Hello,

We sell toys online under our own brand. We want a walking plush puppy for children of three and over, black and cream, with a red bandana, a bowl and a bone. On spoken commands it walks, sits, stands up, wags its tail, barks and plays songs. The tail should wag in any posture. A pat on the head swaps sitting and standing, and a press under the belly changes the song. We plan on 100,000 a year.

Standing, it may be 270 mm long, 170 mm wide and 250 mm high, ears and tail included. It may weigh 800 g with cells, bowl and bone. It runs at 4.5 V from three AA cells, each up to 14.5 by 50.5 mm. On a smooth floor it should make 40 mm/s, and it should be sitting or standing within 3 seconds of the command. Holding a posture mustn't drain the cells.

Most of our returns are toys broken in the first week, or parcels that were dropped. So holding the legs while it walks must do no harm, and the standing puppy must bear 40 N on any one paw. A tail that is bent over must spring back. The puppy must still work after a 0.8 m drop in its carton. Eyes and nose must resist a 90 N pull, and no finger may reach the moving parts. EN 71-1, ASTM F963 and IEC 62115 apply, and the cells may be reached only with a tool.

We can pay 11 dollars ex works, packed.

We understand that you work as most toy makers do, with suppliers for die casting, blow moulding, turned parts, printing, sewing, electronics, rubber, pressed metal, plastics moulding, springs and thermoformed packaging.

Kind regards

## Design

## What the child does to it

Walking is the light load. The puppy weighs about 0.69 kg without bowl and bone, or 6.8 N. With a crank of 4 mm throw, lifting all of that takes 6.8 × 4 = 27 N mm. Dragging every paw at a friction of 0.5 takes most at mid-stroke, where the paws move up to 17 mm per radian of the crank: 3.4 × 17 = 58 N mm. So the walking crank needs about 0.09 N m, plus what bending the plush takes, which must be measured.

The heavy loads come from hands: legs held while the motor runs, and 40 N on one paw. These loads size the linkage, and the price decides how plain everything else must be.

## Four legs from one shaft

A motor in each leg would cost too much and take wires into the limbs. If all four legs only swung, the paws would need one-way rollers to get forward. I use one cross shaft with a crank at each end, 180° apart. Each crank pin carries a foreleg, whose slot slides on a fixed post 20 mm from the shaft, so the paw lifts as well as swings. A side link runs from the same pin to the hind leg, and diagonal legs move together.

The link is 96 mm long. A plain acetal strip of 8 by 2.5 mm would buckle at π² × 2600 × 10.4 / 96² = 29 N, and a held leg loads it with 42 N at mid-stroke, and with more near the ends of the stroke. A rib 7 mm high along its outer face raises the buckling load about ten times.

## Sitting, and staying there without current

One motor could do both jobs through one-way clutches, walking forward and sitting in reverse. That adds two wearing clutches to save a motor of 17 g that shares its gears with the first. I take the second motor.

It turns a crank whose link rocks a yoke carrying both hip pivots. The hips move back and up while the side links hold the shins, so the hind legs fold and the rump drops.

With 40 N on a hind toe, 15 mm ahead of the hip, the side link carries about 37 N and the yoke sees about 0.66 N m. Its 8.3 mm lever, at a slant, puts 88 N into the posture link. On a 4 mm crank at right angles that would be 0.35 N m, more than the overload clutch passes, and the puppy would sag. So the crank stands at a dead centre in both postures, where the link pushes straight through its axis and no current is needed. Its switch closes up to 15° early, where 88 N still turns the crank with 0.10 N m, so the stop must be worked out.

The price of the dead centre is that the clutch guards nothing there. The yoke therefore gets a 5 mm hexagon shaft, where the cranks have 3 mm, and arms 15 mm wide. The posture link is ribbed, with a screw over each eye. Its crank post, 5 mm across with a 1.85 mm pilot hole, sees 88 × 3.2 / 12 = 23 MPa. An extension spring helps the puppy up.

## Motors and gears

Both motors are brushed, size 130, giving about 1.5 mN m at 7,500 rpm.

- **Walking:** four stages give 104:1 and 72 rpm. At 90% a stage the crank gets 1.5 × 104 × 0.66 = 0.10 N m, against the 0.09 needed before the plush's share.
- **Posture:** five stages give 373:1 and 20 rpm, so half a turn takes 1.5 s. I rate this crank at 0.2 N m. Standing up should take about 0.13, an estimate to be tested.

Each train has a ratchet that slips when the legs are held. In the walking train, 3.3 N of spring on 45° ramps at 3.9 mm radius, with a friction of 0.2, slips at 3.3 × 3.9 × 1.5 = 19 N mm. Behind it the gears multiply by nine, which makes 0.17 N m at the crank. A stiffer spring gives 0.28 N m in the posture train.

The price keeps the trains plain. Six moulded gears fill all nine meshes, and one crank serves four places. The gear shafts are plain 2 mm pins in moulded holes. A push of 42 N on the crank pin, 7 mm outside the bearing, puts about 49 N on the crank hub. Over 7 mm across and 5.5 mm deep that averages 1.3 MPa, so ball bearings would buy nothing. Nylon runs against acetal in eight meshes. In the ninth, in the posture train, acetal meets acetal.

## A tail that wags in any posture

Driven from the walking crank, the tail would stop whenever the puppy sat. It gets its own small gear motor at 180 rpm. A pin at 7 mm throw swings a slotted staff, pivoted 23 mm above, by 18° each way. The tail's spine is a coil spring, so a grabbed or squashed tail bends and spares the staff.

## Packing the body

The gear case is 113 mm long and 46 mm wide, parted on the middle plane, with cranks, links and legs outside it. With the links and the upper legs this makes 38 mm a side, inside a coat about 46 mm a side.

Cells in the back would raise the weight and need an opening in the visible plush. They lie in the belly, with their axes 43 mm above the floor. The hind legs step outward by 5 mm below the hip, which leaves 6.7 mm for plush beside the battery box. Pleated tricot closes the belly round each boot and is meant to keep fingers out.

The head is fixed. Both body shells clasp its 26 mm neck and peg it from each side, so the head has no screws of its own to hold it; a drop must show whether that is enough.

The door lies flush behind a rim, held by a hook and a captive M3 screw. Eyes and nose have 4 mm stems, staked over toothed washers 16 mm across. A pull of 90 N on the hollow stem is 90 / 10.6 = 8.5 MPa.

## How the pieces are made

At 100,000 a year tools pay, so every plastic piece is injection moulded. Housings and legs are ABS, sliding links and cranks acetal, bowl and bone polypropylene. Cases, shells and head core are each split on the middle plane and draw sideways, with draft on walls and bosses. Cell contacts are stamped from stainless spring strip. The hexagon shafts are sawn bar. Plush panels are cut flat, with darts, and sewn.

## Wires and senses

One board slides into grooves on top of the case. The microphone sits in the chest and the speaker in the head. A copper foil under the crown feels the pat, and a button in the battery box changes the song. Three leaf switches under crank lobes report standing, sitting and "hind legs level", which the walking crank must reach before the puppy sits. Five plugs have two to six ways, no two alike. All wires stay on the body, so none crosses a moving joint.

## Order of assembly and service

The right half of the case is the tray. Right cranks, hexagon shafts, motors, gears and battery box go in, and the left half closes them. Pins through timing holes set the cranks and hip arms. Links, legs, switches and board follow, then the left shell, the head and the right shell. The bare mechanism is tested before the plush goes on. The owner changes only cells. Any other repair means opening seams.

## Check against the brief

- **Size:** met, at about 242 by 150 by 226 mm of 270 by 170 by 250.
- **Mass:** met, at 715 g of 800.
- **Supply:** met, with three AA cells at 4.5 V. A 50.5 mm cell leaves each contact about 0.1 mm to its stop, so the bay's tolerance must be worked out.
- **Cells only with a tool:** met by the door's captive screw.
- **Speed:** to be tested. Two foreleg strokes of 25 mm a turn give 60 mm/s without slip, and I expect about 50.
- **Posture in 3 s:** to be tested. The motion takes 2.3 s when the walking crank first needs a full turn, and recognising the command comes on top.
- **No drain while holding:** met for the motors, which are off at the dead centres. The board's standby current is to be tested.
- **Tail:** wagging in any posture is met by layout, since it has its own motor on the body. Springing back is to be tested, because the spring may take a set after hard bending.
- **Commands, pat and belly press:** to be tested. The pat must be felt through about 11 mm of filling and plush.
- **Held legs:** to be tested. The ratchet slips at mid-stroke, but near the ends of a stroke the crank can push harder before it does. That force must be worked out against the crank posts.
- **40 N on a paw:** missed at a fore toe. There, 22 mm ahead of the post, it turns the walking crank with 40 × 22 × 4 / 16 = 220 N mm, more than the ratchet passes, so the parked crank needs a lock. I estimate about 50 N before acetal yields, which is my thinnest margin and is to be tested.
- **Drop, 90 N pull, finger access and the three standards:** to be tested. The carton isn't in the model yet.
- **Price:** not costed. Shared gears and cranks, plain pins, moulded bearings and brushed motors serve it.

One flaw stays open: with the hind legs parked level, one forepaw sits 7 mm high inside its boot, and the puppy leans about 5°. The foreleg linkage must change, or the buyer be asked to take the lean.

design.py (build123d, millimetres) builds the pieces and their assembly, and ends with product, the parts list, where each made piece names the folder of its shop programs. Its other words: bodies: what moves as one, the first standing still; joins: how the copies of a body hold; joints: a tree, each at 0 in the pose drawn; holds_by: the pair that keeps a setting, or hand, or load; loops: pins that close a linkage; couples: gears, screws, belts and cables; springs: their two ends; cables: drawn only; order: each copy with the way it comes from, and how far; show: about six seconds of the product at work; along: threaded on before the wire is fixed; beside: lies by the product; slings: cloth or cord fast to two bodies; bends: pressed aside as the other moves; in_place: wound, tied or threaded where it sits; yearly: how many are made in a year; spec: the ratings, loads, sizes and flows of such a product; turn: leaves its place by turning; drives: what moves each axis; balances: it walks, flies, swims or balances. Part 1 of 3:

FILE: design.py
"""Walking, sitting plush puppy with bandana, bowl and bone.

x runs from nose to tail and is 0 at the front legs, z is up, and the puppy's left side is -y.
"""
import functools
import math
from bisect import bisect
from itertools import accumulate

from build123d import *


# ---------------------------------------------------------------- sizes: plush
WHEELBASE, PAW_Y = 100, 37.5
PILE = 3  # plush with its pile lying flat
SHORT_PILE = 2  # blaze, chest patch and padding
TUFT = 0.65  # the long pile lies in tufts
HEM_Z, WAIST_X = 37.5, 50  # the coat's lower edge, and the seam between shoulder and haunch
THROAT_Z, NAPE_Z = 105, 125
RUMP_SEAM, RUMP_SLOPE = (100, 122), 50  # the tail is sewn on along this slanted plane
MUZZLE_SEAM_X, EAR_SEAM_X, MOUTH_Z, MOUTH_CORNER_X = -57, -6, 136, -68
MOUTH_SEAM_Z = MOUTH_Z - 2
# Rows along x: x, y from, y to, z from, z to, fullness (2 is an ellipse).
TORSO = [(-33, -3, 3, 79, 87, 2), (-32, -13, 13, 64, 101, 2.1), (-27, -25, 25, 50, 114, 2.3), (-16, -36, 36, 42, 122, 2.6), (4, -44, 44, 40, 124, 3),
         (50, -46, 46, 39.5, 122, 3.2), (88, -45, 45, 39.5, 121, 3.3), (105, -41, 41, 42, 119, 3.2), (118, -31, 31, 50, 113, 2.8), (125, -15, 15, 65, 100, 2.3), (126, -3, 3, 78, 86, 2)]
BELLY = 1.4  # the lower half is so much fuller
MUZZLE = [(-88, -4, 4, 153, 161, 2), (-86.5, -15, 15, 141, 169, 2), (-81, -25, 25, 132, 175, 2.1), (-72, -30, 30, 128, 179, 2.1), (-61, -32, 32, 127, 180, 2),
          (-52, -32, 32, 125, 179, 2), (-42, -34, 34, 124, 176, 2), (-28, -36, 36, 126, 170, 2)]
CHIN = [(-84, -3, 3, 130, 135, 2), (-82, -10, 10, 126, 139, 2), (-74, -17, 17, 123, 143, 2), (-62, -20, 20, 121, 146, 2), (-50, -20, 20, 121, 147, 2), (-28, -18, 18, 122, 146, 2)]
# Rows along z: z, x from, x to, y from, y to, fullness.
FORELEG = [(20, -21, 21, -58.5, -16.5, 2), (34, -21, 21, -58.5, -16.5, 2), (40, -22, 22, -59, -16, 2), (52, -25, 24, -60, -15, 2.1), (66, -22, 27, -57, -13, 2.1), (82, -14, 31, -52, -13, 2.1), (97, -4, 32, -45, -14, 2), (107, 11, 17, -30, -24, 2)]
HAUNCH = [(20, 79.5, 120.5, -58, -17, 2), (34, 79.5, 120.5, -58, -17, 2), (40, 79, 120.5, -58, -17, 2), (52, 74, 119, -56, -15, 2.1), (66, 68, 117, -54, -13, 2.2), (84, 66, 115, -51, -13, 2.2), (98, 73, 109, -45, -14, 2), (107, 89, 95, -30, -24, 2)]
TAIL = [(88, 109, 115, -3, 3, 2), (93, 103, 125, -11, 11, 2), (106, 103, 137, -16, 16, 2), (122, 108, 142, -17, 17, 2), (140, 115, 147, -16, 16, 2), (154, 119, 146, -13, 13, 2), (163, 124, 142, -8, 8, 2), (166, 130, 136, -3, 3, 2)]
SKULL = [(98, -14, 18, -18, 18, 2), (108, -27, 29, -30, 30, 2.1), (117, -37, 32, -34, 34, 2.2), (126, -46, 35, -40, 40, 2.3), (140, -52, 40, -46, 46, 2.4), (158, -54, 43, -50, 50, 2.5), (177, -53, 43, -50, 50, 2.6),
         (196, -49, 37, -46, 46, 2.4), (211, -40, 26, -36, 36, 2.2), (221, -27, 12, -21, 21, 2), (224.3, -18, 3, -11, 11, 2), (225, -11, -4, -4, 4, 2)]
EAR = [(-8, 215.5), (-20, 212), (-25, 204), (-28, 194), (-36, 180), (-43.5, 164), (-40, 153), (-30, 146), (-15, 142.5), (3, 146), (18, 153), (25, 165), (25, 180), (23, 194), (16, 205), (5, 213)]  # x, z, inside its plush
EAR_MIDDLE, EAR_Y, EAR_THICK, EAR_ROOT_Y = (-7, 178), -63.8, 9, -41
EAR_SEAT, EAR_SEAT_RISE = (-6, 33, 213), 6
EAR_CURL, EAR_FLARE = (165, 58), 0.14  # above this height it curls to the crown, at this radius; its front edge stands further out
CUFF_R = 18
BOOT = [(0, -8, -2, -3, 3, 2), (0.2, -20, 11, -11, 11, 2.2), (1.5, -26, 17, -16, 16, 2.2), (5, -30, 20, -19, 19, 2.2), (10, -31, 21, -20, 20, 2.2), (17, -28, 21, -20, 20, 2.2),
        (24, -21, 20, -19, 19, 2.1), (31, -19, 19, -18.5, 18.5, 2), (38, -CUFF_R, CUFF_R, -CUFF_R, CUFF_R, 2), (46, -17, 17, -17, 17, 2)]
BOOT_HEIGHT, SOLE_SEAM_Z = 41, 5
FOLDS = [(18, 0.15, 1.3), (28, 0.3, 1.1)]  # across each boot's instep and ankle: height, rise toward the heel, depth
SEAM_W, SEAM_DEPTH = 0.8, 0.5  # the crease that a seam draws into short plush
FORE_GUSSET = [(-10.5, -4), (19, -4), (19, -26), (18.5, -31), (0, -37), (-14.5, -26), (-11, -19)]  # x, y
HIND_GUSSET = [(78, -9), (91, -9), (92, -13), (96, -17), (103, -17.5), (100, -37), (81.5, -33), (80, -28), (78, -25)]
LINING, PLEAT_GAP, PLEAT_LAND = 0.5, 0.6, 0.4  # the gussets are thin stretch tricot, pleated round the cuffs
FORE_PLEATS, HIND_PLEATS = (1, 8), (2, 10)  # how many, how high: 19 mm of cloth for a step of 11, and 44 for the 29 of sitting
BANDANA = [(46, -37, 44, -50, 50, 1.4), (68, -41, 46, -50, 50, 1.6), (88, -40, 46, -49, 49, 1.9), (104, -38, 44, -45, 45, 2.1), (116, -40, 40, -40, 40, 2.2), (126, -48, 36, -42, 42, 2.3), (140, -55, 41, -47.5, 47.5, 2.4)]
BANDANA_CLOTH = 0.6  # two layers, hemmed
STITCH_IN, STITCH_W, STITCH_DEPTH = 2.5, 0.5, 0.2
BANDANA_SIDE = [(-48, 38), (-38, 54), (-32, 66), (-15, 87), (14, 110), (30, 124), (50, 126), (50, 135), (0, 131), (-22, 120), (-48, 115)]  # x, z
# Outlines seen from the front, right half: y, z.
CHEEK_LINE = [(0, 181.5), (11, 180), (20, 175), (28, 168), (33, 167), (38, 171), (44, 172), (51, 171.5), (60, 171.5)]
BLAZE = [(0, 181), (10, 181), (13, 189), (16, 200), (15, 211), (9, 217), (0, 219)]
CHEST_PATCH = [(0, 47), (10, 49), (17, 56), (21, 67), (13, 78), (0, 81)]
EYE_AT, EYE_TURN, EYE_D, PUPIL_D = (-50, 24, 179), 24, 14, 11
NOSE_AT, NOSE_DEPTH = (-87.6, 0, 157), 7
NOSE = [(0, -12), (7.5, -9), (12.5, 0), (11.5, 7.5), (0, 11)]
NOSTRIL_AT, NOSTRIL_R = (-4, 7, 7.6), 4.2  # up, across, out
STEM_D, STEM_BORE, EYE_HOLE_D, EYE_LIFT = 4, 1.6, 5, 0.6
LOCK_WASHER_D, LOCK_WASHER_T, LOCK_WASHER_HUB, LOCK_WASHER_TEETH = 16, 2, 2.6, (8, 5.5, 0.8)  # wider than an eye; its teeth: how many, at what radius, how high
STAKE_D, STAKE_T = 5.6, 1  # each stem is hot-staked over its washer
WASHER_DEPTHS = (PILE + 0.5, PILE + 0.5, PILE - 0.3)  # both eyes, and the nose; where the plush curves back, the rim squeezes it by 1.3 and 0.6
PAD_X, PAD_Y = (30, 96), 20

# ---------------------------------------------------------------- sizes: bowl and bone
BOWL_AT, BOWL_TURN = (-89, 4), 36
BOWL_R, BOWL_H, BOWL_RIM, BOWL_WALL, BOWL_BLEND = 37.5, 24, 6.5, 2.2, 1.5
BOWL_PAWS, BOWL_PAW_R, BOWL_EARS, BOWL_EAR_REACH = (67, 137), 6.5, 32, 46
BONE_SPAN, BONE_SPREAD, BONE_KNOB, BONE_WIDE, BONE_THICK, BONE_WALL = 50, 9.6, 6, 12.5, 8, 1.5
BONE_NECK, BONE_NECK_R, BONE_NECK_TURN = 12, 3.6, 10  # each knob runs out into the shank
BONE_SLOPE, BONE_TURN, BONE_FOOT = 42, 92, 8.85
BONE_HOLE_D, BONE_STUD, BONE_PILOT = 1.8, (2.1, 1.2), (1.7, 0.8)  # a weld stud and its pilot: across, long

# ---------------------------------------------------------------- sizes: mechanism; places are (x, z)
DRAFT, PLAY, GAP, TIGHT = 0.6, 0.25, 0.3, 0.05


def step_from(point, length, angle):
    return point[0] + length * math.cos(math.radians(angle)), point[1] + length * math.sin(math.radians(angle))


def heading(a, b):
    return math.degrees(math.atan2(b[1] - a[1], b[0] - a[0]))


def centres(pinion, wheel):
    return MODULE * (pinion + wheel) / 2


# Gears: module 0.5, 20 degrees, pinions shifted out and wheels in.
MODULE, SHIFT, BACKLASH = 0.5, 0.3, 0.12
FAST_TEETH, SLOW_TEETH, WHEEL_TEETH, RATCHET_TEETH = 10, 12, 36, 32
WHEEL_T, GEAR_T, SLOW_GEAR_T, MAIN_GEAR_T, MAIN_HUB, PINION_T = 2.5, 7, 9.5, 6, 17.6, 5
LEVELS = [-16.2 + 3 * k for k in range(6)]  # y of each wheel's flat face
SHAFT_D, SHAFT_LENGTH, END_FLOAT = 2, 42, 0.2  # plain ground pins: they carry no torque, and each gear is pressed to its level in a nest
HEX_AF, YOKE_AF, HEX_LENGTH, HEX_GRIP = 3, 5, 48, 8
RATCHET_R, RATCHET_DISC, RATCHET_T, RAMPS, RAMP_H = 5, 2, 7.7, 6, 0.8
CLUTCH_SPRING = dict(wire=0.4, outer=4.6, active_coils=7, free_length=15.5, fitted_length=9)  # 3.3 N: slips at about 0.17 N m on the walking cranks
POSTURE_CLUTCH_SPRING = {**CLUTCH_SPRING, "wire": 0.45}  # 5.4 N: slips at about 0.28 N m on the posture crank
COLLAR_D, COLLAR_T = 5.1, 3
# 130-size motor: 20 x 15 x 25, shaft 2.
MOTOR_D, MOTOR_FLATS, MOTOR_LENGTH, MOTOR_FACE, MOTOR_SHAFT, MOTOR_TAG_X = 20, 15, 25, -7, 9.5, 6
MOTOR_TAIL_D, MOTOR_TAIL, SEAT_PLAY, CAN_SEAT = 10, 2, 0.03, 4  # the right half pilots its tail boss, and the left half so much of its can
# Legs: the crank's line to the guide post stands square to the side link, so that diagonal legs keep step.
LEG, THROW, GUIDE_SPAN = 70, 4, 20
GUIDE, HIP, THIGH = (0, LEG), (94, LEG), 19
KNEE = step_from(HIP, THIGH, -83)
CRANK_ANGLE = heading(GUIDE, KNEE) + math.degrees(math.acos(GUIDE_SPAN / math.dist(GUIDE, KNEE)))
MAIN = step_from(GUIDE, GUIDE_SPAN, CRANK_ANGLE)
PIN_LEFT, PIN_RIGHT = step_from(MAIN, -THROW, CRANK_ANGLE), step_from(MAIN, THROW, CRANK_ANGLE)
POST_D, EYE_R, HUB_D, HUB_LENGTH, CRANK_R, PLATE, LEG_T = 5, 4.6, 7, 6.5, 7.5, 2.5, 3
SIDE_LINK_W, POSTURE_LINK_W, ARM_W, ARM_ROOT, ARM_HUB_D, ARM_HUB_LENGTH = 8, 8, 15, 5.5, 10, 12
LINK_RIB_X, LINK_RIB_W, LINK_RIB_H, LINK_RIB_RAMP = (10, 82), 1.8, 7, 3  # the side link's rib lies between the two legs, measured from the crank pin
JOGGLE_X, JOGGLE, JOGGLE_RAMP = (48, 71), 1.5, 4.5  # there the side link steps outward, over the leaves of the sitting switch
LOBE_R, LOBE_AT, LOBE_TOP, LOBE_FOOT = 10.1, 20, 4, 26  # a crank's cam: its height, degrees from the pin, and half the angle of its top and its foot
TIMING_D = 2  # a pin in the case's timing hole lets a crank or hip arm onto its hexagon in one position only
PAW, PAW_DEPTH, PAW_WALL = (-21, 13, 16), 17, 2.5  # toe, heel, height
SHANK_W, RIM_W, RIM_H, LEG_DRAFT = 14, 2.4, 6, 1
HOCK, HOCK_OUT = (26, 36), 5  # so far below the hip a hind leg steps outward: its paw passes the battery box with 6.7 for the plush
# Walking train, 10:36, 10:32, 12:36, 12:36 = 104.
WALK_3 = step_from(MAIN, centres(SLOW_TEETH, WHEEL_TEETH), 11)
WALK_2 = step_from(WALK_3, centres(SLOW_TEETH, WHEEL_TEETH), -53)
WALK_1 = step_from(WALK_2, centres(FAST_TEETH, RATCHET_TEETH), -173)
WALK_MOTOR = step_from(WALK_1, centres(FAST_TEETH, WHEEL_TEETH), -94)
# Posture train, 10:36, 10:36, 10:32, 12:36, 12:36 = 373.
POSTURE = (62.6, 90.9)
SIT_4 = step_from(POSTURE, centres(SLOW_TEETH, WHEEL_TEETH), -175)
SIT_3 = step_from(SIT_4, centres(SLOW_TEETH, WHEEL_TEETH), -143)
SIT_2 = step_from(SIT_3, centres(FAST_TEETH, RATCHET_TEETH), -79)
SIT_1 = step_from(SIT_2, centres(FAST_TEETH, WHEEL_TEETH), 32)
SIT_MOTOR = step_from(SIT_1, centres(FAST_TEETH, WHEEL_TEETH), -43)
# Hip yoke: its crank is at a dead centre both standing and sitting, and holds either without current.
ARM, ARM_ANGLE, LEVER, LEVER_POST_H, SPRING_ARM = 23, -101, 8.3, 6.4, 10.5
YOKE = step_from(HIP, -ARM, ARM_ANGLE)
LEVER_PIN, SPRING_PEG, SPRING_POST = step_from(YOKE, -LEVER, ARM_ANGLE), step_from(YOKE, SPRING_ARM, ARM_ANGLE), (73, 82.5)
POSTURE_ANGLE = heading(POSTURE, LEVER_PIN)
POSTURE_PIN = step_from(POSTURE, THROW, POSTURE_ANGLE)
CAM_ANGLE = POSTURE_ANGLE + 60  # the right crank stands one flat further on
# Three leaf switches lie under the lobes of the right cranks: standing, sitting, and the walking crank parked with both hind legs level, as it must be before the puppy sits.
# Each: its crank, the way to its nose, and the hand on which its base lies. A lobe lifts the leaf 2.2; it closes at 0.7, within 15 degrees of the lobe's middle.
SWITCHES = [(POSTURE, CAM_ANGLE + LOBE_AT, 1), (POSTURE, CAM_ANGLE + LOBE_AT + 180, 1), (MAIN, CRANK_ANGLE + LOBE_AT, -1)]
LEAF_AT, LEAF_NOSE, LEAF_GAP, LEAF_T, LEAF_W = 10.5, 2, 0.9, 0.15, 2
LEAF_ROOT, LEAF_END, LEAF_TAG, LEAF_BASE, LEAF_H, SWITCH_SCREW_LENGTH = 12, 20, 2, 4.8, 3, 8
LEAF_BENDS = [(10, 6.5), (0, 0), (10, 6.5)]  # degrees of both leaves of each switch, standing and parked; they bend only at the root
PEG_H = 12.5
ASSIST_WIRE = 0.7
HOOK_REACH = (POST_D + ASSIST_WIRE) / 2  # its loops, 5.2 inside, go round the posts
ASSIST_SPRING = dict(wire=ASSIST_WIRE, outer=6.6, active_coils=18, free_length=23, fitted_length=round(math.dist(SPRING_PEG, SPRING_POST) + 2 * HOOK_REACH, 1))  # 4 to 11 N
# Gear case.
CASE_Y, CASE_WALL, CASE_FRONT, CASE_BACK, CASE_FLOOR, CASE_TOP, TOWER_X, TOWER_TOP = 23, 1.8, -7, 106, 56, 103, 80, 106.5
CASE_INSIDE, JOURNAL, YOKE_JOURNAL = CASE_Y - CASE_WALL, 3.7, 7
SHAFT_BOSS, CATCH_BOSS, FUNNEL = 8, 4.2, 1.2  # deep bosses in the right half stand the shafts within 1 of upright; funnels in the left half catch them from 1.5
CRANK_Y = CASE_Y + GAP
LINK_Y = CRANK_Y + PLATE + GAP
LEG_Y = LINK_Y + PLATE + GAP
HEAD_Y = LEG_Y + LEG_T + GAP
LUG_SCREWS, TOP_SCREWS, LUG_T, LUG_W = [(32, 63), (73, 63)], [(35, 95.5), (85, 98.5)], 2, 8
WIRE_SLOT_X, WIRE_SLOT_W = 63, 7
CLIPS, CLIP_D, CLIP_GAP, CLIP_H = [((33, 88), 0), ((45.8, 86.3), -15), ((72.5, 88), 90), ((70.5, 96.5), 120)], 2.4, 1, 7  # pairs of posts keep the motor leads on the right wall, 10 from any teeth
# Tapping screws 2.6 x 10 close the housings; washer-head screws 2.3 x 6 keep the links on their posts.
SCREW_D, SCREW_LENGTH, PILOT_D, CLEAR_D, WELL_D, BOSS_D, TUBE_D, SEAT_T, SPIGOT = 2.6, 10, 2.1, 2.9, 5.3, 5.6, 8, 1.8, 1.2
SEAT = SEAT_T + SPIGOT
KEEPER_D, KEEPER_LENGTH, KEEPER_HEAD, KEEPER_PILOT = 2.3, 6, 8, 1.85
# Tail: it has a gear motor of its own, and wags in every posture; a crank pin in the slotted end of the staff swings it 18 degrees each way.
TAIL_Z, TAIL_CRANK_Z, TAIL_THROW, TAIL_PIN_D, TAIL_HUB_D, TAIL_BOSS_X, STAFF_T = 100, 77, 7, 3, 6, 108.7, 2.8
TAIL_PIN_LENGTH, TAIL_OVERRUN = 5.5, 1  # the staff rocks when the tail is pushed forward, and meets the shell while the pin is still in its slot
# N20 gear motor: 12 x 10 x 24 with its gear head of 9, and a shaft 3 x 10 with a flat at 2.5.
N20, N20_HEAD, N20_SHAFT_D, N20_SHAFT, N20_FLAT, N20_TAG_Y, N20_X = (10, 12, 24), 9, 3, 10, 2.5, 3.5, 101
TAIL_CRANK_X, TAIL_CRANK_T = TAIL_BOSS_X + GAP, 2
STAFF_X = TAIL_CRANK_X + TAIL_CRANK_T + GAP
THRUST_X = CASE_BACK - CASE_WALL - GAP
STUB_ROOT, STUB_LEAN, STUB_LENGTH, STUB_FREE = (2, STAFF_T / 2), 19, 13, 4.5  # its root lies up and back from the pivot
TAIL_SPRING = dict(wire=1.4, outer=7.8, active_coils=28, free_length=52, fitted_length=52)  # the tail's spine: it bends when the tail is grabbed
# Body shells and head core.
SHELL_INSET, SHELL_WALL, SHELL_LEAN = 4.6, 2.5, 0.03
SHELL_SCREWS, SIDE_SCREWS, SIDE_BOSS_Y = [(-17, 68), (70, 107.7)], [(45, 92), (25.5, 63)], 31
FORE_ARCH, HIND_ARCH, ARCH_Y = [(-22, 30), (-7.3, 84), (14, 84), (20, 30)], [(40, 30), (43, 80), (84, 80), (96, 90.5), (135, 98), (135, 30)], 22.5
BELLY_WINDOW, STOP_D = (-12, 106), 4
NECK_X, NECK_R, NECK_Z, NECK_PEG_Z = -2, 13, (117, 129), 123
CORE = [(130, -12, 8, -10, 10, 2), (134, -24, 18, -22, 22, 2.1), (146, -36, 29, -34, 34, 2.2), (170, -39, 34, -39, 39, 2.3), (194, -36, 31, -35, 35, 2.2), (209, -24, 18, -22, 22, 2.1), (214, -7, 0, -4, 4, 2)]
CORE_SCREWS = [(-22, 188), (18, 186), (18, 153)]
SPEAKER_AT, SPEAKER_D, SPEAKER_T, SPEAKER_Y = (-10, 163), 28, 5, 29
FOIL, FOIL_T = (-18, 10, 12), 0.2  # x from, x to, half width
MIC_AT, MIC_D, MIC_T, MIC_Y, MIC_BOOT_D = (-16, 88), 6, 2.7, 13, 8
# Battery box for three cells IEC LR6, 14.5 x 50.5.
BAY_X, BAY_Y, BAY_TOP, BOX_WALL, FLANGE_Z, FLANGE_W = (21, 79), 22.6, 50.8, 1.6, 36, 3
BLOCK_X, BLOCK_Y, BLOCK_TOP = (-10, 90), (5, 12.5), 46  # its ends, and their half widths: the hem round it is convex, so that a tight tie bears everywhere
SLOT_W, CELL_NOTCH, TONGUE_STOP = 1, 7, 0.2  # a rib stops each tongue so far behind where the cell holds it
CELL_PITCH, CELL_Z, CELL_D, CELL_LENGTH = 15, 43.4, 14.3, 50.3
DOOR_T, DOOR_X, DOOR_SCREW_X, DOOR_RIM, DOOR_RIB_X, HOOK_X, HOOK_W, HOOK_T, HOOK_LIP = 2, 10.8, 15, 1.6, (25, 75), 85.4, 16, 1.8, 2.5
DOOR_SCREW_D, DOOR_SCREW_LENGTH, DOOR_THREAD, DOOR_WAIST, INSERT_D, INSERT_LENGTH = 3, 10, 3.5, 2.2, 4, 4  # captive screw M3 in a brass insert
SWITCH_X, SWITCH_SIZE, SWITCH_TRAVEL, SWITCH_PITCH, SWITCH_PIN = 6, (6.7, 12.7, 6.4), 2.2, 4.7, 3.6  # SS-12D10
BUTTON_X, BUTTON_SIZE = -3.6, (6, 6, 3.5)
KNOB, CAP_D, CAP_RIM, BUTTON_Z, BUTTON_TRAVEL = 3.8, 5, 7, 40.1, 0.25
CONTACT_T, CONTACT_W, CONTACT_H, TONGUE_W, TONGUE_ROOT, TONGUE_LENGTH, TONGUE_ANGLE = 0.25, 13.8, 14.4, 4.4, 1.3, 8.2, 24.2
TONGUE_STRAIGHT, TONGUE_RADIUS, TONGUE_SLIT, TONGUE_FREE = 0.4, 1.2, 0.7, 7.5  # each tongue is pressed 1 (5 N), 0.45 by the shortest cell, and 1.2 at its stop
TAG_W, TAG_RADIUS, TAG_FOLD = 3, 1, 2.5  # a tag passes through the roof and is folded over it
TIE_T, TIE_W = 0.8, 2.5
# Board, with JST PH sockets at both ends; no two have the same number of ways. Each: its end, its y, its ways.
BOARD_X, BOARD_Y, BOARD_Z, BOARD_T = (3, 51), 20.6, 106, 1.2
SOCKET_DEPTH, SOCKET_H, PIN_PITCH, PLUG_BACK, WIRE_D = 7.6, 4.8, 2, 1.8, 0.9
PLUGS = {"Microphone": (-1, -14.4, 2), "Head": (-1, -5.2, 4), "Battery": (-1, 13.4, 3), "Motor": (1, -6.2, 6), "Switch": (1, 10.2, 5)}


# ---------------------------------------------------------------- sculpted bodies
def eased(rows, step):
    """Rows at even steps, on curves that pass through the given ones and never overshoot them."""
    spans = [math.hypot(b[0] - a[0], max(abs(v - u) for u, v in zip(a[1:5], b[1:5]))) for a, b in zip(rows, rows[1:])]
    rates = [[(v - u) / h for u, v in zip(a, b)] for a, b, h in zip(rows, rows[1:], spans)]
    slopes = [rates[0], *([2 * p * q / (p + q) if p * q > 0 else 0 for p, q in zip(a, b)] for a, b in zip(rates, rates[1:])), rates[-1]]
    starts = [0, *accumulate(spans)]
    count = max(round(starts[-1] / step), 6)
    out = []
    for i in range(count + 1):
        along = i * starts[-1] / count
        k = min(bisect(starts, along), len(spans)) - 1
        t, h = (along - starts[k]) / spans[k], spans[k]
        out.append([(1 + 2 * t) * (1 - t) ** 2 * a + t * (1 - t) ** 2 * h * p + t * t * (3 - 2 * t) * b + t * t * (t - 1) * h * q
                    for a, b, p, q in zip(rows[k], rows[k + 1], slopes[k], slopes[k + 1])])
    return out


def evened(line, count):
    """So many equal steps along a line of points."""
    run = [0, *accumulate((q - p).length for p, q in zip(line, line[1:]))]
    points = []
    for k in range(count + 1):
        along = run[-1] * k / count
        i = min(bisect(run, along), len(line) - 1) - 1
        points.append(line[i] + (line[i + 1] - line[i]) * ((along - run[i]) / (run[i + 1] - run[i])))
    return points


def ring(row, axis, count, belly=0.0, lean=0.0):
    """Evenly spaced points round one row. belly fills its lower half, lean drafts it from the middle outward."""
    at, a0, a1, b0, b1, fullness = row
    fine = []
    for k in range(241):
        turn = math.tau * (k / 240 - 0.125)
        c, s = math.cos(turn), math.sin(turn)
        n = fullness + belly * (fullness - 2) * (s < 0)
        reach = (abs(c) ** n + abs(s) ** n) ** (-1 / n)
        a, b = (a0 + a1 + (a1 - a0) * c * reach) / 2, (b0 + b1 + (b1 - b0) * s * reach * (1 - lean * abs(c) * reach)) / 2
        fine.append(Vector(at, a, b) if axis == "x" else Vector(a, b, at))
    return evened(fine, count)[:-1]


def shifted(grid, amount):
    """The grid moved outward, square to its surface, by amount(point)."""
    out = []
    for i, points in enumerate(grid):
        before, after = grid[max(i - 1, 0)], grid[min(i + 1, len(grid) - 1)]
        out.append([p + (points[(k + 1) % len(points)] - points[k - 1]).cross(after[k] - before[k]).normalized() * amount(p) for k, p in enumerate(points)])
    return out


def tufts(p):
    """The lie of the long pile: the same left and right, and trimmed round the eyes."""
    trimmed = min(1, (math.dist((p.X, abs(p.Y), p.Z), EYE_AT) / (1.5 * EYE_D)) ** 2)
    return TUFT * trimmed * (math.sin(0.34 * p.X + 1.2 * math.sin(0.17 * p.Z)) * math.cos(0.28 * p.Y)
                             + math.sin(0.31 * p.Z + 1.2 * math.sin(0.18 * p.X) + math.cos(0.2 * p.Y)) * math.cos(0.15 * p.X))


def roughened(grid, relief):
    """The grid with its relief, which dies out toward both ends."""
    calm = [min(1, i / 3, (len(grid) - 1 - i) / 3) for i in range(len(grid))]
    return [[p + (q - p) * share for p, q in zip(plain, rough)] for plain, rough, share in zip(grid, shifted(grid, relief), calm)]


def lofted(grid):
    return Solid.make_loft([Wire([Edge.make_spline(points, periodic=True, parameters=list(range(len(points) + 1)))]) for points in grid])


def sculpt(rows, axis, grow=0.0, relief=None, step=6, **form):
    """A smooth solid through rows along the axis, with its relief, and its surface moved outward by grow."""
    step = min(step, 4) if relief else step
    girth = max(r[2] - r[1] + r[4] - r[3] for r in rows) * 1.65
    plain = [ring(row, axis, max(8 * round(girth / step / 8), 16), **form) for row in eased(rows, step)]
    grid = shifted(roughened(plain, relief) if relief else plain, lambda p: grow)
    way = Vector(1, 0, 0) if axis == "x" else Vector(0, 0, 1)
    for end, outward in ((0, -1), (-1, 1)):  # a tip moves along the axis, and a wide end stays where it is
        tip = rows[end][4] - rows[end][3] < 10
        grid[end] = [p + way * (rows[end][0] + tip * outward * grow - p.dot(way)) for p in (plain if tip else grid)[end]]
    return lofted(grid)


def ring_plane(points):
    count = len(points)
    return Plane(sum(points, Vector()) / count, z_dir=(points[0] - points[count // 2]).cross(points[count // 4] - points[-count // 4]))


def flattened(points):
    plane = ring_plane(points)
    return [p - plane.z_dir * (p - plane.origin).dot(plane.z_dir) for p in points]


def closed(grid):
    """The grid with a small, flat ring at each end, on the dome that the next two rings begin."""
    for end, inward in ((0, 1), (-1, -1)):
        first, second = ring_plane(grid[end + inward]), ring_plane(grid[end + 2 * inward])
        top = first.origin + first.z_dir * (first.origin - second.origin).dot(first.z_dir) * 0.3
        grid[end] = [top + (p - first.origin) * 0.3 for p in flattened(grid[end + inward])]
    return grid


def within(rows, axis, belly=0.0):
    """The test whether a point lies in the body through these rows."""
    table = eased(rows, 0.4)
    levels = [row[0] for row in table]

    def test(x, y, z):
        at, a, b = (x, y, z) if axis == "x" else (z, x, y)
        if not levels[0] < at < levels[-1]:
            return False
        _, a0, a1, b0, b1, n = table[bisect(levels, at)]
        u, v = (2 * a - a0 - a1) / (a1 - a0), (2 * b - b0 - b1) / (b1 - b0)
        n += belly * (n - 2) * (v < 0)
        return abs(u) ** n + abs(v) ** n < 1
    return test


def blended(bodies, centre, x_span, z_span, counts, tilt=0, ease=5):
    """A grid over these bodies and their mirror images, seen from a centre (x, z) and eased as cloth lies over their creases.
    counts: its rings, and its steps round half a ring; tilt leans their axis back."""
    def inside(way, reach):
        x, y, z = centre[0] + way[0] * reach, -way[1] * reach, centre[1] + way[2] * reach
        return x_span[0] < x < x_span[1] and z_span[0] < z < z_span[1] and any(body(x, y, z) for body in bodies)

    def surface(rise, turn):
        x, z = step_from(step_from((0, 0), math.sin(rise) * math.cos(turn), -tilt), -math.cos(rise), 90 - tilt)
        way = (x, math.sin(rise) * math.sin(turn), z)
        reach = next(r for r in range(96, -1, -3) if inside(way, r))
        for k in range(1, 8):
            reach += 3 / 2 ** k * inside(way, reach + 3 / 2 ** k)
        return Vector(centre[0], 0, centre[1]) + Vector(way) * reach

    rings, steps = counts
    meridians = [evened([surface(math.radians(rise), math.pi * k / steps) for rise in range(1, 180, 2)], rings) for k in range(steps + 1)]
    halves = [evened(half, steps) for half in zip(*meridians)]
    grid = [[*half[steps // 2:], *(Vector(p.X, -p.Y, p.Z) for p in half[-2:0:-1]), *half[:steps // 2]] for half in halves]
    for _ in range(ease):
        grid[1:-1] = [[p / 2 + (below[k] + above[k] + points[k - 1] + points[k + 1 - len(points)]) / 8 for k, p in enumerate(points)] for below, points, above in zip(grid, grid[1:], grid[2:])]
        closed(grid)
    return grid


def between(x=(-300, 300), y=(-300, 300), z=(-300, 300)):
    """The block between these bounds."""
    (x0, x1), (y0, y1), (z0, z1) = sorted(x), sorted(y), sorted(z)
    return Solid.make_box(x1 - x0, y1 - y0, z1 - z0, Plane((x0, y0, z0)))


def front_outline(half):
    """A smooth face in the y-z plane, from the right half of its outline."""
    points = [*half, *((-y, z) for y, z in half[-2:0:-1])]
    return Face(Wire([Edge.make_spline([(0, y, z) for y, z in points], periodic=True)]))


def side_outline(points):
    return Face(Wire.make_polygon([(x, 0, z) for x, z in points]))


def through(face, way):
    """The prism of a face, through everything."""
    return Solid.extrude(face.translate(Vector(way) * -300), Vector(way) * 600)


# ---------------------------------------------------------------- features of mouldings, which are drawn along z
def taper(length, draft=DRAFT):
    return abs(length) * math.tan(math.radians(draft))


def frustum(d0, d1, z0, z1, at):
    plane = Plane((*at, z0), x_dir=(1, 0, 0), z_dir=(0, 0, z1 - z0))
    return Solid.make_cylinder(d0 / 2, abs(z1 - z0), plane) if d0 == d1 else Solid.make_cone(d0 / 2, d1 / 2, abs(z1 - z0), plane)


def cone(d, z0, z1, at=(0, 0), draft=DRAFT):
    """A drafted round, d across at z1 and wider at z0."""
    return frustum(d + 2 * taper(z1 - z0, draft), d, z0, z1, at)


def rod(d, z0, z1, at=(0, 0)):
    return Solid.make_cylinder(d / 2, abs(z1 - z0), Plane((*at, min(z0, z1))))


def stud(d, z0, z1, at=(0, 0), lead=0.3, draft=0):
    """A seat, d across at its root z0, with a lead-in at z1."""
    edge, tip = z1 - math.copysign(lead, z1 - z0), d - 2 * taper(z1 - z0, draft)
    return frustum(d, tip, z0, edge, at).fuse(frustum(tip, tip - 2 * lead, edge, z1, at))


def bore(d, z0, z1, at=(0, 0), lead=0.3, draft=0):
    """A hole to z1, d across behind the lead-in at its mouth z0."""
    edge = z0 + math.copysign(lead, z1 - z0)
    return frustum(d, d - 2 * taper(z1 - z0, draft), edge, z1, at).fuse(frustum(d + 2 * lead, d, z0, edge, at))


def rounded(points, radius):
    """A polygon with round corners."""
    with BuildSketch(mode=Mode.PRIVATE) as outline:
        add(Face(Wire.make_polygon(points)))
        fillet(outline.vertices(), radius)
    face = outline.face()
    return face if face.normal_at().Z > 0 else -face


def patch(x, y, radius=0.3):
    return rounded([(x[0], y[0]), (x[1], y[0]), (x[1], y[1]), (x[0], y[1])], radius)


def inset(face, amount):
    return Face(face.outer_wire().offset_2d(-amount))


def drafted(face, z0, z1, draft=DRAFT):
    """The face drawn from z0 to z1, and narrower there by the draft."""
    foot = face.translate((0, 0, z0))
    return Solid.extrude_taper(foot if (foot.normal_at().Z > 0) == (z1 > z0) else -foot, (0, 0, z1 - z0), draft)


def hexagon(flats, z0, z1):
    corners = [(*step_from((0, 0), flats / math.sqrt(3), 60 * k), z0) for k in range(6)]
    return Solid.extrude(Face(Wire.make_polygon(corners)), (0, 0, z1 - z0))


def hex_socket(z0, z1, flats=HEX_AF):
    """A tight seat for the hexagon bar, with a lead-in at z0."""
    mouth = Solid.make_cone(flats * 0.62, flats * 0.45, 0.5, Plane((0, 0, z0), x_dir=(1, 0, 0), z_dir=(0, 0, z1 - z0)))
    return hexagon(flats - TIGHT, z0, z1).fuse(mouth)


def teeth(count, shift, z0, z1):
    """An involute spur gear with a tooth on +x."""
    pitch = MODULE * count / 2
    base, root, tip = pitch * math.cos(math.radians(20)), pitch + MODULE * (shift - 1.2), pitch + MODULE * (shift + 0.9)
    involute = lambda r: math.tan(math.acos(min(base / r, 1))) - math.acos(min(base / r, 1))
    thick = MODULE * (math.pi / 2 + 2 * shift * math.tan(math.radians(20))) - BACKLASH / 2
    spot = lambda r, k, side: (*step_from((0, 0), r, 360 * k / count + side * math.degrees(thick / 2 / pitch + involute(pitch) - involute(r))), z0)
    radii = (root, (max(base, root) + tip) / 2, tip)
    edges = []
    for k in range(count):
        edges += [Edge.make_three_point_arc(*(spot(r, k, -1) for r in radii)), Edge.make_line(spot(tip, k, -1), spot(tip, k, 1)),
                  Edge.make_three_point_arc(*(spot(r, k, 1) for r in radii[::-1])), Edge.make_line(spot(root, k, 1), spot(root, k + 1, -1))]
    return Solid.extrude(Face(Wire(edges)), (0, 0, z1 - z0))


CUT, KEEP = Mode.SUBTRACT, Mode.INTERSECT
ON_FLOOR = (Align.CENTER, Align.CENTER, Align.MIN)
SIDEWAYS = Rot(90, 0, 0)  # puts a piece's x and y on the puppy's x and z, and its z to the left
LEFT, RIGHT = 1, -1


# ---------------------------------------------------------------- plush: each panel is the skin over a last, within its trim line
def ear_seats(p):
    """The head's plush is drawn up into the roots of the ears."""
    x, y, z = EAR_SEAT
    return tufts(p) + EAR_SEAT_RISE * math.exp(-((p.X - x) / 17) ** 2 - (math.dist((abs(p.Y), p.Z), (y, z)) / 8) ** 2)


@functools.cache
def skull(grow=0.0):
    return sculpt(SKULL, "z", grow, ear_seats)


def lip_seam(p):
    """The seam that runs down from the nose, and the mouth."""
    return -1.1 * math.exp(-(p.Y / 3.2) ** 2 - ((p.Z - MOUTH_Z - 6) / 9) ** 2) - 1.2 * math.exp(-((p.Z - MOUTH_SEAM_Z) / 3) ** 2 - ((p.X - NOSE_AT[0]) / 22) ** 4)


def cheek_tufts(p):
    """The pile is short on the muzzle."""
    return tufts(p) * min(max((p.X - MUZZLE_SEAM_X - 6) / 14, 0), 1)


def within_hem(x, y, z):
    """Where the coat is drawn down round the battery box."""
    return z < CASE_FLOOR and any(x0 - PILE < x < x1 + PILE and -y < half + PILE for (x0, x1), half in ((BAY_X, BAY_Y + BOX_WALL), (BLOCK_X, BAY_Y - 2)))


@functools.cache
def coat(part):
    """The grid of a part of the coat where several forms run together."""
    body, head, snout, chin = within(TORSO, "x", BELLY), within(SKULL, "z"), within(MUZZLE, "x"), within(CHIN, "x")
    if part == "shoulder":
        return roughened(blended([body, within(FORELEG, "z"), head, within_hem], (4, 80), (-60, 62), (24, 136), (64, 56)), tufts)
    if part == "haunch":
        return roughened(blended([body, within(HAUNCH, "z"), within_hem], (80, 80), (38, 140), (24, 136), (62, 56), tilt=55), tufts)
    if part == "tail":
        return roughened(blended([body, within(TAIL, "z")], (113, 101), (88, 160), (76, 180), (60, 26), tilt=17), tufts)
    if part == "cheeks":
        return roughened(blended([head, snout, chin, body], (-12, 134), (-68, 6), (94, 194), (56, 48)), cheek_tufts)
    return roughened(blended([snout, chin], (-66, 150), (-99, -45), (110, 190), (34, 32), tilt=90, ease=6), lip_seam)


@functools.cache
def coat_last(part, grow=0.0):
    return lofted(closed(shifted(coat(part), lambda p: grow)))


def hem_outline(grow):
    """The line of the hem round the battery box."""
    side = BAY_Y + BOX_WALL
    half = [(BLOCK_X[0], BLOCK_Y[0]), (BAY_X[0] - 1, side), (BAY_X[1] + 1, side), (BLOCK_X[1], BLOCK_Y[1])]
    outline = rounded([*((x, -y) for x, y in half), *half[::-1]], 4)
    return inset(outline, -grow) if grow else outline


def boot_folds(p):
    """The seam of the sole, and the folds, which die out toward the heel."""
    front = min(max((14 - p.X) / 16, 0), 1)
    folds = sum(depth * math.exp(-((p.Z - z - rise * (p.X + CUFF_R)) / 2.6) ** 2) for z, rise, depth in FOLDS)
    return -0.6 * math.exp(-((p.Z - SOLE_SEAM_Z) / 1.8) ** 2) - front * folds * min(max((HEM_Z - 1 - p.Z) / 4, 0), 1)


@functools.cache
def boot_last(grow=0.0):
    return sculpt(BOOT, "z", grow, boot_folds, step=2.5)


@functools.cache
def ear_last(grow=0.0):
    """A flat pillow inside the ear's outline, curled at the top."""
    edge = Edge.make_spline([(x, 0, z) for x, z in EAR], periodic=True)
    middle, half, width = Vector(EAR_MIDDLE[0], 0, EAR_MIDDLE[1]), EAR_THICK / 2, 35
    section = evened([Vector(5, -half), *(Vector(step_from((width - half, 0), half, turn)) for turn in range(-90, 91, 5)), Vector(5, half)], 36)

    def curled(p, depth):
        above = max(p.Z - EAR_CURL[0], 0)
        outward = Vector(0, -1, above / EAR_CURL[1]).normalized()
        return Vector(p.X, EAR_Y + above ** 2 / 2 / EAR_CURL[1] + EAR_FLARE * (p.X - middle.X), p.Z) + outward * depth

    outline = [edge @ (k / 72) - middle for k in range(72)]
    pillow = roughened([[curled(middle + spoke * (s.X / width), s.Y) for spoke in outline] for s in section], lambda p: 0.7 * tufts(p))
    first, *rings, last = shifted(pillow, lambda p: grow + SHORT_PILE)
    return lofted([flattened(first), *rings, flattened(last)])


def shoulder_trim():
    return side_outline([(-60, 0), (70, 0), (70, 140), (EAR_SEAM_X, 140), (EAR_SEAM_X, THROAT_Z), (-60, THROAT_Z)])


def haunch_trim():
    return side_outline([(WAIST_X - 4, 0), (140, 0), step_from(RUMP_SEAM, 60, -RUMP_SLOPE), step_from(RUMP_SEAM, -15, -RUMP_SLOPE), (WAIST_X - 4, 135)])


def below_cheek_line(z):
    """The front view between the cheek line and the height z."""
    line = [(0, y, h) for y, h in [*((-y, h) for y, h in CHEEK_LINE[:0:-1]), *CHEEK_LINE]]
    side = CHEEK_LINE[-1][0]
    return Face(Wire([Edge.make_spline(line), *Wire.make_polygon([line[-1], (0, side, z), (0, -side, z), line[0]], close=False).edges()]))


def stem_hole(y, z, d):
    return Face(Wire.make_circle(d / 2, Plane((0, y, z), z_dir=(1, 0, 0))))


def brow_trim():
    holes = [place.position - place.z_axis.direction * PILE for place in EYE_PLACES]
    return below_cheek_line(240).cut(*(stem_hole(at.Y, at.Z, EYE_HOLE_D) for at in holes))


def muzzle_trim():
    return Face(Wire.make_rect(90, 90, Plane((0, 0, NOSE_AT[2]), z_dir=(1, 0, 0)))).cut(stem_hole(0, NOSE_AT[2], STEM_D + 0.4))


def panel(outer, inner, *trims):
    with BuildPart() as cloth:
        add(outer)
        for trim in trims:
            add(trim, mode=KEEP)
        add(inner, mode=CUT)
    return cloth.part


def stitched(cloth, under, *lines):
    """The cloth, creased along these lines down to the body under."""
    with BuildPart() as sewn:
        add(cloth)
        for line in lines:
            add(line - under, mode=CUT)
    return sewn.part


def mirrored(part, plane=Plane.XZ):
    with BuildPart() as other:
        add(part)
        mirror(about=plane, mode=Mode.REPLACE)
    return other.part


@functools.cache
def make_left_shoulder():
    return panel(coat_last("shoulder"), coat_last("shoulder", -PILE), through(shoulder_trim(), (0, 1, 0)), between((-60, WAIST_X), (-90, 0), (HEM_Z, NAPE_Z)))


def make_right_shoulder():
    return mirrored(make_left_shoulder())


@functools.cache
def make_left_haunch():
    return panel(coat_last("haunch"), coat_last("haunch", -PILE), through(haunch_trim(), (0, 1, 0)), between((WAIST_X, 200), (-90, 0), (HEM_Z, 200)))


def make_right_haunch():
    return mirrored(make_left_haunch())


def make_chest_patch():
    return panel(coat_last("shoulder", SHORT_PILE), coat_last("shoulder"), through(front_outline(CHEST_PATCH), (1, 0, 0)), between(x=(-60, -15)))


RUMP_PLACE = Pos(RUMP_SEAM[0], 0, RUMP_SEAM[1]) * Rot(0, RUMP_SLOPE, 0)


def tail_last(grow=0.0):
    """Rump and tail, standing on their seam."""
    return coat_last("tail", grow).moved(RUMP_PLACE.inverse())


def make_tail_sleeve():
    return panel(tail_last(), tail_last(-PILE), between(z=(0, 200)))


def make_brow():
    with BuildPart() as brow:
        add(panel(skull(), skull(-PILE), through(brow_trim(), (1, 0, 0)), between(x=(-90, EAR_SEAM_X))))
        add([place * rod(EYE_HOLE_D + 2, -0.25, PILE) for place in EYE_PLACES], mode=CUT)  # the eyes press the pile down
    return brow.part


def make_cheeks():
    return panel(coat_last("cheeks"), coat_last("cheeks", -PILE), through(below_cheek_line(90), (1, 0, 0)), between(x=(MUZZLE_SEAM_X, EAR_SEAM_X), z=(THROAT_Z, 240)))


def make_nape():
    return panel(skull(), skull(-PILE), between(x=(EAR_SEAM_X, 90), z=(NAPE_Z, 240)))


def make_muzzle():
    """One seam runs down from the nose, and one along the mouth."""
    muzzle = panel(coat_last("muzzle"), coat_last("muzzle", -PILE), through(muzzle_trim(), (1, 0, 0)), between(x=(-120, MUZZLE_SEAM_X)))
    lip = between((-100, MOUTH_CORNER_X), (-SEAM_W / 2, SEAM_W / 2), (MOUTH_SEAM_Z + SEAM_W, NOSE_AT[2] + NOSE[0][1] + 2))
    mouth = between((-100, MOUTH_CORNER_X), (-40, 40), (MOUTH_SEAM_Z - SEAM_W / 2, MOUTH_SEAM_Z + SEAM_W / 2))
    return stitched(muzzle, coat_last("muzzle", -SEAM_DEPTH), mouth, lip)


def make_blaze():
    return panel(skull(SHORT_PILE), skull(), through(front_outline(BLAZE), (1, 0, 0)), between(x=(-90, -10)))


@functools.cache
def make_left_ear():
    """Two layers, sewn round the edge and turned through the root, which is then sewn to the head."""
    return panel(ear_last(), ear_last(-SHORT_PILE), between(y=(-90, EAR_ROOT_Y)))


def make_right_ear():
    return mirrored(make_left_ear())


def make_boot():
    boot = panel(boot_last(), boot_last(-PILE), between(z=(-1, BOOT_HEIGHT)))
    return stitched(boot, boot_last(-SEAM_DEPTH), between((-40, 40), (-40, 40), (SOLE_SEAM_Z - SEAM_W / 2, SOLE_SEAM_Z + SEAM_W / 2)))


def gusset_trim(corners, paw_x):
    with BuildSketch(mode=Mode.PRIVATE) as outline:
        Polygon(*corners[::-1], align=None)
        add(hem_outline(TIE_T), mode=CUT)
        with Locations((paw_x, -PAW_Y)):
            Circle(CUFF_R, mode=CUT)
    return outline.face()


def gusset_last(pleats, paw_x, grow=0.0):
    """A plate with ribs round the cuff, over which the pleats are set."""
    count, high = pleats
    with BuildPart(mode=Mode.PRIVATE) as last:
        with BuildSketch(Plane.XZ):
            with Locations((CUFF_R - 3, HEM_Z + grow)):
                Rectangle(25, 3 + 2 * grow, align=(Align.MIN, Align.MAX))
            for k in range(count):
                with Locations((CUFF_R + PLEAT_LAND + LINING + PLEAT_GAP / 2 + 2 * k * (LINING + PLEAT_GAP), HEM_Z + high / 2 - 0.5)):
                    SlotOverall(high + 1 + 2 * grow, PLEAT_GAP + 2 * grow, rotation=90)
        revolve(axis=Axis.Z)
    return Pos(paw_x, -PAW_Y) * last.part


def gusset(corners, pleats, paw_x):
    """It closes the belly between a boot's cuff and the battery box, and keeps fingers out of the links; its pleats open as the leg swings."""
    return panel(gusset_last(pleats, paw_x, LINING), gusset_last(pleats, paw_x), through(gusset_trim(corners, paw_x), (0, 0, 1)), between(z=(HEM_Z - 1, CASE_FLOOR)))


def make_left_fore_gusset():
    return gusset(FORE_GUSSET, FORE_PLEATS, 0)


def make_right_fore_gusset():
    return mirrored(make_left_fore_gusset())


def make_left_hind_gusset():
    return gusset(HIND_GUSSET, HIND_PLEATS, WHEELBASE)


def make_right_hind_gusset():
    return mirrored(make_left_hind_gusset())


def bandana_last(grow=0.0):
    return sculpt(BANDANA, "z", grow, step=4)


def make_bandana():
    """Its lower edge is top-stitched."""
    bandana = panel(bandana_last(), bandana_last(-BANDANA_CLOTH), through(side_outline(BANDANA_SIDE), (0, 1, 0)))
    edge = lambda inward: [step_from(corner, inward, 135) for corner in BANDANA_SIDE[:6]]
    return stitched(bandana, bandana_last(-STITCH_DEPTH), through(side_outline([*edge(STITCH_IN), *edge(STITCH_IN + STITCH_W)[::-1]]), (0, 1, 0)))


def pad_outline():
    return patch(PAD_X, (-PAD_Y, PAD_Y), 6)


def make_back_pad():
    """Wadding between the shell and the coat."""
    return panel(hull(SHORT_PILE), hull(), through(pad_outline(), (0, 0, 1)), between(z=(100, 140)))


def make_head_filling():
    with BuildPart() as filling:
        add(sculpt(SKULL, "z", -PILE - 0.9))
        add(sculpt(MUZZLE, "x", -PILE - 0.4))
        add(between(z=(CORE[1][0], 240)), mode=KEEP)
        add(head_core(0.1), mode=CUT)
        for place in STEM_PLACES:
            add(place * rod(LOCK_WASHER_D + 1, 3, -stem_length(max(WASHER_DEPTHS)) - STAKE_T - 1), mode=CUT)
    return filling.part


def make_tail_filling():
    with BuildPart() as filling:
        add(coat_last("tail", -PILE - 0.02))
        add(between(z=(RUMP_SEAM[1] + 4, 200)), mode=KEEP)
        add(TAIL_SPRING_PLACE * rod(TAIL_SPRING["outer"], 0, TAIL_SPRING["fitted_length"]), mode=CUT)
    return filling.part


def make_skin_tie():
    with BuildPart() as tie:
        extrude(hem_outline(TIE_T), TIE_W, dir=(0, 0, 1))
        extrude(hem_outline(0), TIE_W, dir=(0, 0, 1), mode=CUT)
    return tie.part


# ---------------------------------------------------------------- eyes and nose, with z outward from the plush
def stem_length(depth):
    """To the back of a lock washer that lies so deep."""
    return depth + LOCK_WASHER_T + LOCK_WASHER_HUB


def stem(root, depth, staked):
    """A hollow-ended stem; as moulded it is longer by what its staked head takes."""
    back = -stem_length(depth)
    tip = back - STAKE_T * (1 if staked else (STAKE_D ** 2 - STEM_BORE ** 2) / (STEM_D ** 2 - STEM_BORE ** 2))
    add([cone(STEM_D, root, -2), rod(STEM_D, -2, back), rod(STAKE_D, back, tip) if staked else stud(STEM_D, back, tip)])
    add(cone(STEM_BORE, tip, back / 2), mode=CUT)


def make_eye(staked=True):
    rise = 3
    with BuildPart() as eye:
        with BuildSketch(Plane.XZ):
            with BuildLine():
                Polyline((0, rise + 1), (0, 0), (PUPIL_D / 2, 0), (PUPIL_D / 2, 1))
                TangentArc((0, rise + 1), (PUPIL_D / 2, 1), tangent=(1, 0))
            make_face()
        revolve(axis=Axis.Z)
        stem(0, WASHER_DEPTHS[0] + EYE_LIFT, staked)
    return eye.part


def make_iris():
    """The glitter cup behind the eye."""
    with BuildPart() as iris:
        add(rod(EYE_D, -1, 1))
        fillet(iris.edges().sort_by(Axis.Z)[-1], 0.8)
        add([rod(PUPIL_D + 0.1, 0, 1), rod(STEM_D + 0.1, -1, 0)], mode=CUT)
    return iris.part


def nose_dome(wall):
    """The nose, or the room inside it."""
    outline = [(z, y) for y, z in [*NOSE, *((-y, z) for y, z in NOSE[-2:0:-1])]]
    levels = [(1, 0), (0.95, 0.35), (0.8, 0.68), (0.55, 0.9), (0.2, 1)]
    size = 1 - wall / NOSE[-1][1]
    return Solid.make_loft([Wire([Edge.make_spline([(a * k * size, b * k * size, h * (NOSE_DEPTH - wall)) for a, b in outline], periodic=True)]) for k, h in levels])


def nostrils(wall):
    up, across, out = NOSTRIL_AT
    return [Pos(up, side * across, out) * Solid.make_sphere(NOSTRIL_R + wall) for side in (1, -1)]


def make_nose(staked=True):
    with BuildPart() as nose:
        add(nose_dome(0))
        add(nose_dome(2.4) - nostrils(1.6), mode=CUT)
        stem(NOSE_DEPTH - 1.5, WASHER_DEPTHS[2], staked)
        add(nostrils(0), mode=CUT)
    return nose.part


def make_lock_washer():
    """Its rim and teeth bite into the back of the plush."""
    count, radius, high = LOCK_WASHER_TEETH
    with BuildPart() as washer:
        add([rod(LOCK_WASHER_D, 0, LOCK_WASHER_T), cone(STEM_D + 2.4, 0, -LOCK_WASHER_HUB, draft=8)])
        add([frustum(1.8, 0.8, LOCK_WASHER_T, LOCK_WASHER_T + high, step_from((0, 0), radius, 360 * k / count)) for k in range(count)])
        add(bore(STEM_D - 2 * TIGHT, LOCK_WASHER_T, -LOCK_WASHER_HUB, lead=0.4), mode=CUT)
    return washer.part


# ---------------------------------------------------------------- bowl and bone
def inside_corners(part):
    """The edges at which two faces meet in a hollow."""
    def hollow(edge):
        normals = [face.normal_at(edge @ 0.5) for face in part.faces() if edge in face.edges()]
        across = normals[0] - normals[-1]
        return across.length > 0.05 and part.is_inside(edge @ 0.5 + across.normalized() * 0.1)
    return part.edges().filter_by(hollow)

def bowl_block(wall):
    """The bowl's skirt with its four paws and two ears, or the room under them."""
    top, lean = BOWL_H - wall, BOWL_H * math.tan(math.radians(2))
    with BuildPart(mode=Mode.PRIVATE) as block:
        Cone(BOWL_R - wall, BOWL_R - wall - lean, top, align=ON_FLOOR)
        fillet(block.edges().sort_by(Axis.Z)[-1], 2.8 - wall)
        for side in (1, -1):
            for angle in BOWL_PAWS:
                with BuildPart(Pos(*step_from((0, 0), BOWL_R - 3.6, side * angle))) as paw:
                    Cone(BOWL_PAW_R - wall, BOWL_PAW_R - wall - lean, top + 1, align=ON_FLOOR)
                    fillet(paw.edges().sort_by(Axis.Z)[-1], 3.4 - wall)
            corners = [step_from((0, 0), BOWL_R - 5, side * BOWL_EARS - 21), step_from((0, 0), BOWL_EAR_REACH + 2, side * (BOWL_EARS + 2)), step_from((0, 0), BOWL_R - 5, side * BOWL_EARS + 21)]
            with BuildPart() as ear:
                extrude(inset(rounded(corners, 3.8), wall + 0.01), top - 0.4, taper=2)
                fillet(ear.edges().group_by(Axis.Z)[-1], 2.5 - wall)
    return block.part


def bowl_well(wall):
    floor, mouth = BOWL_WALL + 0.2, BOWL_R - BOWL_RIM
    with BuildPart(mode=Mode.PRIVATE) as well:
        with BuildSketch(Plane.XZ) as section:
            lip = [(mouth + wall, BOWL_H + 3)] if wall else [(mouth, BOWL_H - 0.8), (mouth + 5, BOWL_H + 1.6), (mouth + 5, BOWL_H + 3)]
            Polygon((0, floor - wall), (mouth - 2.5 + wall, floor - wall), *lip, (0, BOWL_H + 3), align=None)
            fillet(section.vertices().group_by(Axis.Y)[0].sort_by(Axis.X)[-1], 5 + wall)
            if not wall:
                fillet(section.vertices().sort_by_distance((mouth, BOWL_H))[0], 2.2)
        revolve(axis=Axis.Z)
    return well.part


def make_bowl():
    with BuildPart() as bowl:
        add(bowl_block(0))
        fillet(inside_corners(bowl.part), BOWL_BLEND)  # paws and ears run into the skirt
        add(cone(2 * BOWL_R + 0.6, 0, 1.3))  # a bead round its foot
        add(bowl_block(BOWL_WALL) - bowl_well(BOWL_WALL), mode=CUT)
        add(bowl_well(0), mode=CUT)
        for angle in (side * a for a in BOWL_PAWS for side in (1, -1)):  # toes
            with Locations(Rot(0, 0, angle) * Pos(BOWL_R - 4, 0, BOWL_H + 1.25) * Rot(0, 90, 0)):
                with Locations((0, -1.4), (0, 1.4)):
                    Cylinder(0.75, 12, mode=CUT)
    return bowl.part


BONE_KNOBS = [(x * BONE_SPAN / 2, y * BONE_SPREAD / 2) for x in (1, -1) for y in (1, -1)]


def bone_knob(wall):
    """A ball that runs out along +x in a hollow curve."""
    shoulder = step_from((0, 0), BONE_KNOB - wall, 65)
    with BuildPart(mode=Mode.PRIVATE) as knob:
        with BuildSketch(Plane.XZ):
            with BuildLine():
                ball = CenterArc((0, 0), BONE_KNOB - wall, 180, -115)
                TangentArc(shoulder, (BONE_NECK, BONE_NECK_R - wall), tangent=ball % 1)
                Polyline((BONE_NECK, BONE_NECK_R - wall), (BONE_NECK, 0), (wall - BONE_KNOB, 0))
            make_face()
        revolve(axis=Axis.X)
    return knob.part.rotate(Axis.X, 180)


def bone_block(wall):
    with BuildPart(mode=Mode.PRIVATE) as block:
        for along, flare in ((-1, 4.5), (-0.6, 1), (0, 0), (0.6, 1), (1, 4.5)):
            with BuildSketch(Plane.YZ.offset(along * (BONE_SPAN / 2 - 1))):
                RectangleRounded(BONE_WIDE + flare - 2 * wall, BONE_THICK - 2 * wall, BONE_THICK / 2 - wall - 0.3)
        loft()
        add([Pos(x, y) * Rot(0, 0, 180 * (x > 0) + math.copysign(BONE_NECK_TURN, x * y)) * bone_knob(wall) for x, y in BONE_KNOBS])
    return block.part


def bone_vent():
    return Pos(-BONE_SPAN / 2 - 7, 0, 0) * Rot(0, 90, 0) * rod(4, 0, 8)


def bone_stud(at):
    """A shear joint, as moulded: behind its pilot the stud is wider than its hole, and ultrasound melts it in."""
    (d, long), (pilot_d, pilot_long) = BONE_STUD, BONE_PILOT
    return rod(d, 0, -long, at).fuse(stud(pilot_d, -long, -long - pilot_long, at))


def make_bone_half():
    """Two of these lie rim to rim, and are welded at their four studs."""
    with BuildPart() as half:
        add(bone_block(0))
        add(bone_block(BONE_WALL), mode=CUT)
        for x, y in BONE_KNOBS:
            add(cone(3.8, BONE_KNOB - 1, 0, (x, y)))
        add(between(z=(0, 20)), mode=KEEP)
        for x, y in BONE_KNOBS:
            add(bone_stud((x, y)) if y > 0 else bore(BONE_HOLE_D, 0, 2.4, (x, y), 0.2), mode=Mode.ADD if y > 0 else CUT)
        add(bone_vent(), mode=CUT)
        add(drafted(patch((-7, 7), (-3, 3), 0.8), BONE_THICK / 2 + 0.2, BONE_THICK / 2 - 0.25), mode=CUT)  # the label's panel
    return half.part


# ---------------------------------------------------------------- gears
SHAFT_FIT = SHAFT_D - TIGHT


def make_pinion():
    with BuildPart() as pinion:
        add(teeth(FAST_TEETH, SHIFT, 0, PINION_T))
        add(bore(SHAFT_FIT, PINION_T, 0, lead=0.2), mode=CUT)
    return pinion.part


def double_gear(pinion_teeth, length):
    with BuildPart() as gear:
        add(teeth(WHEEL_TEETH, -SHIFT, 0, WHEEL_T))
        add(teeth(pinion_teeth, SHIFT, WHEEL_T, length))
        add([bore(SHAFT_FIT, 0, GEAR_T), *([cone(SHAFT_D + 0.2, length, GEAR_T)] if length > GEAR_T else [])], mode=CUT)
    return gear.part


def make_fast_gear():
    return double_gear(FAST_TEETH, GEAR_T)


def make_slow_gear():
    return double_gear(SLOW_TEETH, SLOW_GEAR_T)


def make_main_gear():
    """It is shut in between the wheel before it and the hub of a crank."""
    with BuildPart() as gear:
        add(teeth(WHEEL_TEETH, -SHIFT, 0, MAIN_GEAR_T))
        add(cone(13, MAIN_GEAR_T, WHEEL_T, draft=2), mode=CUT)
        add(cone(HUB_D, WHEEL_T, MAIN_HUB))
        add([hex_socket(GEAR_T + 1, 0), cone(HEX_AF + 1, MAIN_HUB, GEAR_T + 1)], mode=CUT)
    return gear.part


def ramps(z, reach):
    """The overload ratchet's ramps, with flanks of 45 degrees."""
    ramp = Solid.extrude(Face(Wire.make_polygon([(2.8, y, z + h) for y, h in ((-RAMP_H - 0.3, 0), (-0.3, RAMP_H), (0.3, RAMP_H), (RAMP_H + 0.3, 0))])), (reach - 2.8, 0, 0))
    return [ramp.rotate(Axis.Z, 360 * k / RAMPS) for k in range(RAMPS)]


def make_ratchet_wheel():
    with BuildPart() as wheel:
        add(teeth(RATCHET_TEETH, -SHIFT, 0, WHEEL_T))
        add(ramps(WHEEL_T, RATCHET_R))
        add(bore(SHAFT_FIT, 0, WHEEL_T), mode=CUT)
    return wheel.part
